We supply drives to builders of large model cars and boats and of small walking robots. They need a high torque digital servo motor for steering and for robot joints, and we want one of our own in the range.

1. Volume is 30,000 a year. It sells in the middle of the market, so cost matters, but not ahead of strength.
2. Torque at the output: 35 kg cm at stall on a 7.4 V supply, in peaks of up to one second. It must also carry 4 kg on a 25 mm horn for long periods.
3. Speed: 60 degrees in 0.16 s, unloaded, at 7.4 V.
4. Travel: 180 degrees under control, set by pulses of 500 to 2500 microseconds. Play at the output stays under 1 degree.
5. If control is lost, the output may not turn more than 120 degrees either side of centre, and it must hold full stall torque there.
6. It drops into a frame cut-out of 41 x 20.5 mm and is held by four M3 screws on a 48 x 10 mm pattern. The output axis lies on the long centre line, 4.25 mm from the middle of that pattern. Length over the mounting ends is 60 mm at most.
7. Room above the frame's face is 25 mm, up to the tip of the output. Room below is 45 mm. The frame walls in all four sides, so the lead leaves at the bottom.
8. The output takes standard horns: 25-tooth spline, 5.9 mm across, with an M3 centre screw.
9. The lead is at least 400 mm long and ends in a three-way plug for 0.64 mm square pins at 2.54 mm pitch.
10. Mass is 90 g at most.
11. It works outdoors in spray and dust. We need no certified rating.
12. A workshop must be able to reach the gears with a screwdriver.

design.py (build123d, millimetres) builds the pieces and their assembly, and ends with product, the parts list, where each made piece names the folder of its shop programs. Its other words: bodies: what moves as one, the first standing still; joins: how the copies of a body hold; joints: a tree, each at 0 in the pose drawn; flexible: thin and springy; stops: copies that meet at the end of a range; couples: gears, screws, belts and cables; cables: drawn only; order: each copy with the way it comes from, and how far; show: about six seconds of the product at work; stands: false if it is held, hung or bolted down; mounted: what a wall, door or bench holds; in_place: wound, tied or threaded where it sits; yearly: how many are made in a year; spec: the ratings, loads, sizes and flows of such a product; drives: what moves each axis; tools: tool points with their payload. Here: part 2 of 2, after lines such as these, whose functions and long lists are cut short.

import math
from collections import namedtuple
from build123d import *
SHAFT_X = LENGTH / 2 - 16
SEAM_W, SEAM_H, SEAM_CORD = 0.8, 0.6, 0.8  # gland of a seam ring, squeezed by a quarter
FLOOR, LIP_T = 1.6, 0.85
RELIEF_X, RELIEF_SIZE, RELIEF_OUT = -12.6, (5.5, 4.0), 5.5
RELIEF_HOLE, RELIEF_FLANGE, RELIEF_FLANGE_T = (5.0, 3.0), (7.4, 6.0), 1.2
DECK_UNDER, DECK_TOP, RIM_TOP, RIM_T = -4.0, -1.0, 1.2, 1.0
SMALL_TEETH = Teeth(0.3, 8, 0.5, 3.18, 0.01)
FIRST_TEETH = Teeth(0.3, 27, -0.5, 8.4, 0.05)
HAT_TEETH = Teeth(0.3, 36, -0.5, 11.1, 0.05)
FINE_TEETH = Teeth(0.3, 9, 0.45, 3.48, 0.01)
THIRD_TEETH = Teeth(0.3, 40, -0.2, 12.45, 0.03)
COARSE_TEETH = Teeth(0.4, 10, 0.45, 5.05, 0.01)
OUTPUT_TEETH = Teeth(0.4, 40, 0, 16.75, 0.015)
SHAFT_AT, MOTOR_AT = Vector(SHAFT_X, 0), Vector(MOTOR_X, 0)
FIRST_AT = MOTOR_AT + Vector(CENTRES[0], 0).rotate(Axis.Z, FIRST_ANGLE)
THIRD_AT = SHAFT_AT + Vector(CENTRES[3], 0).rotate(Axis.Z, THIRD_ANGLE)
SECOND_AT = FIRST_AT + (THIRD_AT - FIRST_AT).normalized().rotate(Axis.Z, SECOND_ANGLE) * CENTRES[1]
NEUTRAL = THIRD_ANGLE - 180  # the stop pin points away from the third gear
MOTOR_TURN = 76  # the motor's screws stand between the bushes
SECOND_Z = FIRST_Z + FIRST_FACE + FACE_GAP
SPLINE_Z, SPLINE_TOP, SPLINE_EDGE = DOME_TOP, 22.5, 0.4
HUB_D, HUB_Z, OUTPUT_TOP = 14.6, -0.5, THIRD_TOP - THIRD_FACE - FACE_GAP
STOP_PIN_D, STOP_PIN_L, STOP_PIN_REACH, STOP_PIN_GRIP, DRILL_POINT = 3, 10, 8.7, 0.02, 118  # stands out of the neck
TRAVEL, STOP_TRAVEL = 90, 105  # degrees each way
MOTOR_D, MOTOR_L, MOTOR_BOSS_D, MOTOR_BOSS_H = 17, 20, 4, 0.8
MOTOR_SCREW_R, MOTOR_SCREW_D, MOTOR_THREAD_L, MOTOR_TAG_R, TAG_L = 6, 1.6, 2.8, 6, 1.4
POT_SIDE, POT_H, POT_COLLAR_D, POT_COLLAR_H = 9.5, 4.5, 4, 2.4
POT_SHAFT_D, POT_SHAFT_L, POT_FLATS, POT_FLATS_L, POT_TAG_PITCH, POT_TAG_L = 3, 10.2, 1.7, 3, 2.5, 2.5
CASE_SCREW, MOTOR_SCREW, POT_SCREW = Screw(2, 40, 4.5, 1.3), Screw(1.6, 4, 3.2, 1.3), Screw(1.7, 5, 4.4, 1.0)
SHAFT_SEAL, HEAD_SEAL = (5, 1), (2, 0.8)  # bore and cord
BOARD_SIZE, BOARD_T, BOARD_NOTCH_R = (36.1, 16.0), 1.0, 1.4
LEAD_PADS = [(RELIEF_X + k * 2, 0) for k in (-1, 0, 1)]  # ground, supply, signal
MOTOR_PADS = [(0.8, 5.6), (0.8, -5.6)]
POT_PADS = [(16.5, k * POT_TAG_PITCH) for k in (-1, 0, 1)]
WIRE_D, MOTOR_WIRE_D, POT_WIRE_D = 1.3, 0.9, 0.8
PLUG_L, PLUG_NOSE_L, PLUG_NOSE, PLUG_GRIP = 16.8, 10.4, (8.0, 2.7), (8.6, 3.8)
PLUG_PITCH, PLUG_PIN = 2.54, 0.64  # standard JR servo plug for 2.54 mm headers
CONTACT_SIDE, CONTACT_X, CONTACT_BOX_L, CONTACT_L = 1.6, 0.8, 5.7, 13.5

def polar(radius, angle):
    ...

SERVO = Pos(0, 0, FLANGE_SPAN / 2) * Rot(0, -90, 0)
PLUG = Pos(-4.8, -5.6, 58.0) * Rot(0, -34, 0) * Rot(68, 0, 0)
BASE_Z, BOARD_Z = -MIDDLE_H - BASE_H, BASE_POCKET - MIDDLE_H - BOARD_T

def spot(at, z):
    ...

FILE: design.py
# ---- Wiring
# The lead is a ribbon of three wires, folded into a hank. Each station: its middle (x, y, z), the direction
# across it toward the brown wire (degrees from +x toward +z), and how far that wire is rolled toward -y.
LEAD_WAY = [
    (51, 0, 14.3, -87, -20), (61.6, 0, 16.3, -72, -20), (72.3, -0.3, 21.5, -52, -10), (81, -0.7, 30.6, -37, 0),
    (86.8, -1, 41, -19, 0), (89, -1.3, 51.7, -4, 0), (88, -1.7, 62.6, 11, 0), (84.4, -2.2, 72.5, 26, 0),
    (78.1, -2.9, 79.3, 43, 15), (70.5, -3.8, 84.3, 60, 60), (62, -4, 88, 72, 125), (53.5, -3.5, 89.9, 82, 170),
    (45, -3.2, 90.3, 90, 180), (35.7, -3.1, 89.2, 100, 180), (27, -3.1, 86.9, 109, 180),
    # loop
    (20.6, -3.2, 83.6, 120, 195), (14.6, -3.2, 80.2, 114, 210), (9.6, -3.2, 79, 85, 225), (6.3, -3.2, 80.6, 42, 230),
    (5.3, -3.2, 83.6, -3, 225), (6.9, -3.2, 86.6, -42, 210), (10.6, -3.2, 88.5, -72, 190), (17.2, -3.2, 89.1, -85, 180),
    (25.8, -3.1, 90.6, -71, 180),
    # back to the fold
    (35, -2.8, 94, -73, 180), (45, -2.2, 95.9, -90, 180), (54.5, -1.2, 94.3, -110, 170), (64, 0, 89.8, -126, 120),
    (71, 0.1, 83.7, -133, 65), (76.7, -1, 76.6, -142, 15), (80.9, -2.1, 70.7, -154, 0), (83.7, -1.4, 62.5, -170, 0),
    (84.2, -0.5, 52.2, -180, 0), (83.2, 0.6, 41.7, -195, 0), (79.7, 1.2, 32.4, -210, 0), (75.2, 2.2, 25.4, -220, 0),
    (73.2, 6.6, 20.5, -220, 0), (78, 10.8, 24.2, -220, 0),
    # behind both to the plug
    (83.8, 8.6, 34.6, -208, 15), (88.4, 4.6, 46, -190, 70), (88.2, 1.8, 58, -174, 145), (83, -0.5, 71.8, -154, 180),
    (78, 1.8, 78.6, -137, 180), (71, 3.6, 84.2, -122, 180), (62.5, 2.6, 88.8, -108, 180), (53.5, 0.8, 91.6, -98, 180),
    (45, -0.6, 92.4, -90, 180), (35.7, -1.2, 91, -80, 180), (27, -1.6, 87, -66, 180), (21.6, -1.2, 81.4, -42, 180),
    (16.4, -3, 74.2, -38, 180),
]


def heading(location, direction):
    return list((location * Pos(*direction)).position - location.position)


def inside(x, y, z, direction):
    return ["case", spot((x, y), z), heading(SERVO, direction)]


def lead_wire(side, colour):
    """From the board to a plug contact; side is 1 for the brown wire, 0 for the red and -1 for the yellow."""
    x, down = RELIEF_X - side * WIRE_D, (0, 0, -1)
    points = [Vector(spot((x, 0), BASE_Z - RELIEF_OUT))]
    for *middle, across, roll in LEAD_WAY:
        points.append(Vector(middle) + Vector(side * WIRE_D, 0, 0).rotate(Axis.Z, -roll).rotate(Axis.Y, -across))
    mouth, crimp = (PLUG * Pos(reach, side * PLUG_PITCH) for reach in (PLUG_L, CONTACT_X + CONTACT_L))
    points.append(mouth.position)
    hank = [["case", list(b), list(((b - a).normalized() + (c - b).normalized()).normalized())] for a, b, c in zip(points, points[1:], points[2:])]
    start = [inside(*LEAD_PADS[1 - side], BOARD_Z, down), inside(x, 0, BASE_Z + FLOOR + RELIEF_FLANGE_T, down), inside(x, 0, BASE_Z - RELIEF_OUT, down)]
    end = [["case", list(at.position), heading(PLUG, (-1, 0, 0))] for at in (mouth, crimp)]
    return {"d": WIRE_D, "finish": f"{colour} plastic", "through": start + hank + end}


def motor_wire(side, colour):
    """From a motor tag under the web, round a slack loop and down into the board."""
    tag = MOTOR_AT + Vector(side * MOTOR_TAG_R, 0).rotate(Axis.Z, MOTOR_TURN)
    (x, y), z, loop_r = MOTOR_PADS[side < 0], DECK_UNDER - MOTOR_L - TAG_L / 2, 3.4
    through = [
        inside(tag.X, tag.Y, z, (1, 0, 0)), inside(x + loop_r, side * 7.2, z, (1, 0, 0)),
        inside(x + 2 * loop_r, side * 7.2, z + loop_r, (0, 0, 1)), inside(x + loop_r, side * 6.4, z + 2 * loop_r, (-1, 0, 0)),
        inside(x, y, z + loop_r, (0, 0, -1)), inside(x, y, BOARD_Z + BOARD_T, (0, 0, -1)),
    ]
    return {"d": MOTOR_WIRE_D, "finish": f"{colour} plastic", "through": through}


def pot_wire(pad, colour):
    """From a tag, round a slack loop that lets the base be opened, and over the capacitor into the board."""
    (x, y), tag_x, tag_z, loop_r = pad, SHAFT_X + POT_SIDE / 2 + POT_TAG_L / 2, DECK_UNDER - POT_H + 0.7, 2.7
    top = tag_z - loop_r - 1
    through = [
        inside(tag_x, y, tag_z, (0, 0, -1)), inside(tag_x - loop_r - 1, y, top, (-1, 0, 0)), inside(SHAFT_X - loop_r, y, top - loop_r, (0, 0, -1)),
        inside(SHAFT_X, y, top - 2 * loop_r, (1, 0, 0)), inside(x - loop_r, y, top - 2 * loop_r, (1, 0, 0)),
        inside(x, y, top - 3 * loop_r, (0, 0, -1)), inside(x, y, BOARD_Z + BOARD_T, (0, 0, -1)),
    ]
    return {"d": POT_WIRE_D, "finish": f"{colour} plastic", "through": through}


def copies(name, count):
    return [f"{name}-{k + 1}" for k in range(count)]


def made(name, material, finish):
    return {"folder": name, "material": material, "finish": finish}


def forming_screw(size, pitch, threaded):
    return {"bought": f"thread-forming pan head screw for plastics {size.d} x {size.length}, cross recess", "material": "steel", "finish": "blackened steel",
            "threads": [{"male": True, "d": size.d, "pitch": -pitch, "from": [0, 0, threaded - size.length], "to": [0, 0, -size.length]}]}


def hinge(name, at, z, **more):
    return {"name": name, "type": "hinge", "on": "case", "moves": name, "at": spot(at, z), "axis": UP, **more}


def mesh(follows, drive, pinion, wheel, *between):
    return {"follows": follows, "drive": drive, "ratio": -wheel.count / pinion.count, "between": list(between)}


def put(*names, way=None, travel=20):
    return {"put": list(names), "from": way, "travel": travel} if way else {"put": list(names)}


UP, DOWN = heading(SERVO, (0, 0, 1)), heading(SERVO, (0, 0, -1))
CASE_PLASTIC, GEAR_STEEL = "#1b2226 plastic", "case-hardening steel 16MnCr5"
MOTOR = "coreless DC motor 17 x 20, 7.4 V, 17000 rpm, 1.55 ohm, 17.6 mNm at 4.4 A"
POTENTIOMETER = "rotary potentiometer 5k, 270 degree track, 9.5 mm square, flatted shaft"
BEARING = "open ball bearing 686, 6 x 13 x 3.5, static rating 440 N"

product = {
    "name": "Digital servo, 35 kg cm",
    "yearly": 30000,
    "pieces": {
        "Middle section": made("middle_section", "aluminium 6063-T6", "#f04018 anodised aluminium"),
        "Gear cover": made("gear_cover", "PA6-GF30", CASE_PLASTIC),
        "Base": made("base", "PA6-GF30", CASE_PLASTIC),
        "Gear deck": made("gear_deck", "PA6-GF30", CASE_PLASTIC),
        "Strain relief": made("strain_relief", "rubber NBR", "black rubber"),
        "Control board": made("control_board", "FR4", "green plastic"),
        "Output gear": made("output_gear", GEAR_STEEL, "nickel"),
        "Potentiometer driver": made("potentiometer_driver", "acetal (POM)", "white plastic"),
        "Third pinion": made("third_pinion", GEAR_STEEL, "steel"),
        "Third wheel": made("third_wheel", GEAR_STEEL, "steel"),
        "Second pinion": made("second_pinion", GEAR_STEEL, "steel"),
        "Second wheel": made("second_wheel", "phosphor bronze", "bronze"),
        "First pinion": made("first_pinion", GEAR_STEEL, "steel"),
        "First wheel": made("first_wheel", "free-cutting steel 11SMnPb30", "steel"),
        "Motor pinion": made("motor_pinion", "brass C360", "brass"),
        "Pin bush": made("pin_bush", "brass C360", "brass"),
        "Journal bush": made("journal_bush", "brass C360", "brass"),
        "Motor": {"bought": MOTOR, "material": "steel", "finish": "zinc steel", "grams": 17.85,
                  "threads": [{"male": False, "d": MOTOR_SCREW_D, "pitch": 0.35, "from": [x, 0, 0], "to": [x, 0, -MOTOR_THREAD_L]} for x in (MOTOR_SCREW_R, -MOTOR_SCREW_R)]},
        "Motor rotor": {"bought": MOTOR, "material": "steel", "finish": "steel", "grams": 0.15},  # the shaft; the winding's mass is with the can
        "Potentiometer": {"bought": POTENTIOMETER, "material": "PBT-GF30", "finish": "black plastic", "grams": 0.9},
        "Potentiometer shaft": {"bought": POTENTIOMETER, "material": "brass", "finish": "brass", "grams": 0.6},
        "Bearing inner ring": {"bought": BEARING, "material": "bearing steel 100Cr6", "finish": "steel", "grams": 0.55},
        "Bearing outer ring": {"bought": BEARING, "material": "bearing steel 100Cr6", "finish": "steel", "grams": 1.3},
        "Stop pin": {"bought": f"hardened dowel pin ISO 8734 {STOP_PIN_D} x {STOP_PIN_L}", "material": "bearing steel 100Cr6", "finish": "steel"},
        "Shaft seal": {"bought": "ORING {}x{}".format(*SHAFT_SEAL), "material": "rubber NBR"},
        "Screw seal": {"bought": "ORING {}x{}".format(*HEAD_SEAL), "material": "rubber NBR"},
        "Seam ring": {"bought": f"O-ring 35 x {SEAM_CORD}, silicone", "material": "silicone", "finish": "#b02410 rubber"},
        "Case screw": forming_screw(CASE_SCREW, 0.8, 10),
        "Potentiometer screw": forming_screw(POT_SCREW, 0.6, POT_SCREW.length),
        "Motor screw": {"bought": f"ISO7045 M{MOTOR_SCREW.d}x{MOTOR_SCREW.length}"},  # set with thread lock
        "Plug housing": {"bought": "JR servo plug housing, 3 way, 2.54 mm", "material": "PBT-GF30", "finish": CASE_PLASTIC},
        "Plug contact": {"bought": "JR servo plug crimp contact, female, 22 AWG", "material": "phosphor bronze", "finish": "nickel"},
        "Cable tie": {"bought": "cable tie 2.3 mm, nylon", "material": "PA6", "finish": "#dcd8e0 plastic", "flexible": True},
    },
    "bodies": {
        "case": ["Middle section-1"],
        "output": ["Output gear-1", "Stop pin-1", "Potentiometer driver-1", "Potentiometer shaft-1", "Bearing outer ring-1", "Bearing inner ring-2"],
        "third gear": ["Third pinion-1", "Third wheel-1"],
        "second gear": ["Second pinion-1", "Second wheel-1"],
        "first gear": ["First pinion-1", "First wheel-1"],
        "rotor": ["Motor rotor-1", "Motor pinion-1"],
    },
    "joins": [
        ["Motor pinion-1", "Motor rotor-1", "press"],
        ["First wheel-1", "First pinion-1", "press"],
        ["Second wheel-1", "Second pinion-1", "press"],
        ["Third wheel-1", "Third pinion-1", "press"],
        ["Stop pin-1", "Output gear-1", "press"],
        ["Bearing outer ring-1", "Output gear-1", "press"],
        ["Potentiometer driver-1", "Output gear-1", "press"],
        ["Potentiometer shaft-1", "Potentiometer driver-1", "press"],
        ["Pin bush-1", "Gear deck-1", "press"],
        ["Pin bush-2", "Gear cover-1", "press"],
        ["Journal bush-1", "Gear deck-1", "press"],
        ["Journal bush-2", "Gear cover-1", "press"],
        ["Journal bush-3", "Gear deck-1", "press"],
        ["Journal bush-4", "Gear cover-1", "press"],
        *[[name, "Plug housing-1", "snap"] for name in copies("Plug contact", 3)],
    ],
    "joints": [
        hinge("output", SHAFT_AT, OUTPUT_TOP, range=[-TRAVEL, TRAVEL]),  # the controller's range; the stop pin meets the cover at STOP_TRAVEL
        hinge("third gear", THIRD_AT, OUTPUT_TOP),
        hinge("second gear", SECOND_AT, OUTPUT_TOP),
        hinge("first gear", FIRST_AT, SECOND_Z),
        hinge("rotor", MOTOR_AT, DECK_UNDER),
    ],
    "stops": [{"joint": "output", "at": side * STOP_TRAVEL, "between": ["Stop pin-1", "Gear cover-1"]} for side in (1, -1)],
    "couples": [
        mesh("third gear", "output", COARSE_TEETH, OUTPUT_TEETH, "Third pinion-1", "Output gear-1"),
        mesh("second gear", "third gear", FINE_TEETH, THIRD_TEETH, "Second pinion-1", "Third wheel-1"),
        mesh("first gear", "second gear", SMALL_TEETH, HAT_TEETH, "First pinion-1", "Second wheel-1"),
        mesh("rotor", "first gear", SMALL_TEETH, FIRST_TEETH, "Motor pinion-1", "First wheel-1"),
    ],
    # 17.6 mNm x 270 x 0.92 a mesh gives 3.4 N m; 17000 rpm / 270 gives 0.16 s for 60 degrees
    "drives": [{"joint": "output", "by": ["Motor-1", "Motor rotor-1"], "rated": 1.0, "peak": 3.4, "speed": 375, "brake": False}],
    "tools": [{"on": "Output gear-1", "at": spot((SHAFT_X, -25), SPLINE_TOP), "payload_kg": 4}],  # at the end of a 25 mm horn, which is not fitted
    # Supply: 7.4 V, 4.4 A at stall, from the receiver through the plug and the red and brown 22 AWG wires to J1.
    # Logic: 4 V, 10 mA, from the regulator U2 to the controller U1 and the potentiometer.
    # Motor: H-bridge Q1, Q2, Q5 and Q6 (6 A or more each), switched in diagonal pairs, through the two wires on M1.
    # Protection: U1 reads the motor's current on the shunt R8 and sums the winding's heat from it. Stall current flows for 1 s at most, then 1.6 A.
    # The drive is cut after 8 s of stall, above 70 C on U1's own sensor, and if the wiper is lost; U1's firmware is not written here
    # Potentiometer: three wires on RV1, its wiper to an analogue input of U1.
    # Command: pulses of 500 to 2500 us on the yellow wire to U1. There is no stop button: a stop takes the supply away.
    "cables": [
        lead_wire(1, "#5e2c26"), lead_wire(0, "#e82812"), lead_wire(-1, "#ffa408"),
        motor_wire(1, "red"), motor_wire(-1, "black"),
        *[pot_wire(pad, colour) for pad, colour in zip(POT_PADS, ("black", "white", "red"))],
    ],
    # The potentiometer is turned to mid track, by its wiper's voltage, before the output gear goes on with its stop pin at mid travel.
    # The gears are greased before the cover goes on. The lead is threaded and all wires are soldered before the base closes
    "order": [
        {"group": "first gear", "steps": [put("First wheel-1"), put("First pinion-1", way=UP)]},
        {"group": "second gear", "steps": [put("Second wheel-1"), put("Second pinion-1", way=UP)]},
        {"group": "third gear", "steps": [put("Third wheel-1"), put("Third pinion-1", way=DOWN)]},
        {"group": "output", "steps": [
            put("Output gear-1"),
            put("Stop pin-1", way=heading(SERVO, (*polar(1, math.radians(NEUTRAL)), 0))),
            put("Potentiometer driver-1", way=DOWN),
            put("Bearing inner ring-1", "Bearing outer ring-1", way=DOWN),
        ]},
        {"group": "motor", "steps": [put("Motor-1", "Motor rotor-1"), put("Motor pinion-1", way=UP)]},
        {"group": "deck", "steps": [
            put("Gear deck-1"),
            put("Pin bush-1", "Journal bush-1", "Journal bush-3", way=UP),
            put("@motor", way=DOWN),
            put(*copies("Motor screw", 2), way=UP),
            put("Potentiometer-1", "Potentiometer shaft-1", way=DOWN),
            put(*copies("Potentiometer screw", 2), way=DOWN),
        ]},
        {"group": "cover", "steps": [put("Gear cover-1"), put("Pin bush-2", "Journal bush-2", "Journal bush-4", way=DOWN)]},
        {"group": "base", "steps": [put("Base-1"), put("Strain relief-1", way=UP), put("Control board-1", way=UP)]},
        {"group": "plug", "steps": [put("Plug housing-1"), put(*copies("Plug contact", 3), way=heading(PLUG, (1, 0, 0)))]},
        put("Middle section-1"),
        put("Seam ring-1", way=UP),
        put("Seam ring-2", way=DOWN),
        put("@deck", way=UP, travel=30),
        put("@first gear", way=UP),
        put("@second gear", way=UP),
        put("@output", way=UP),
        put("@third gear", way=UP),
        put("Bearing inner ring-2", "Bearing outer ring-2", way=UP),
        put("Shaft seal-1", way=UP),
        put("@cover", way=UP, travel=30),
        put("@base", way=DOWN),
        put(*copies("Screw seal", 4), way=DOWN),
        put(*copies("Case screw", 4), way=DOWN, travel=45),
        put("@plug", way=[0, 0, 1]),
        {"put": copies("Cable tie", 2), "in_place": "tied"},
    ],
    "show": [
        {"move": {"output": TRAVEL}, "seconds": 1.2},
        {"move": {"output": -TRAVEL}, "seconds": 2},
        {"move": {"output": TRAVEL / 2}, "seconds": 1.5},
        {"move": {"output": 0}, "seconds": 1},
    ],
    "stands": False,
    "mounted": ["Gear cover-1"],
    "spec": {
        "grams": 69,
        "volts": 7.4,
        "loads": [{"joint": "output", "newton_metres": 3.4}],  # stall
        "mates": [["Output gear-1", "M3"]],
    },
}
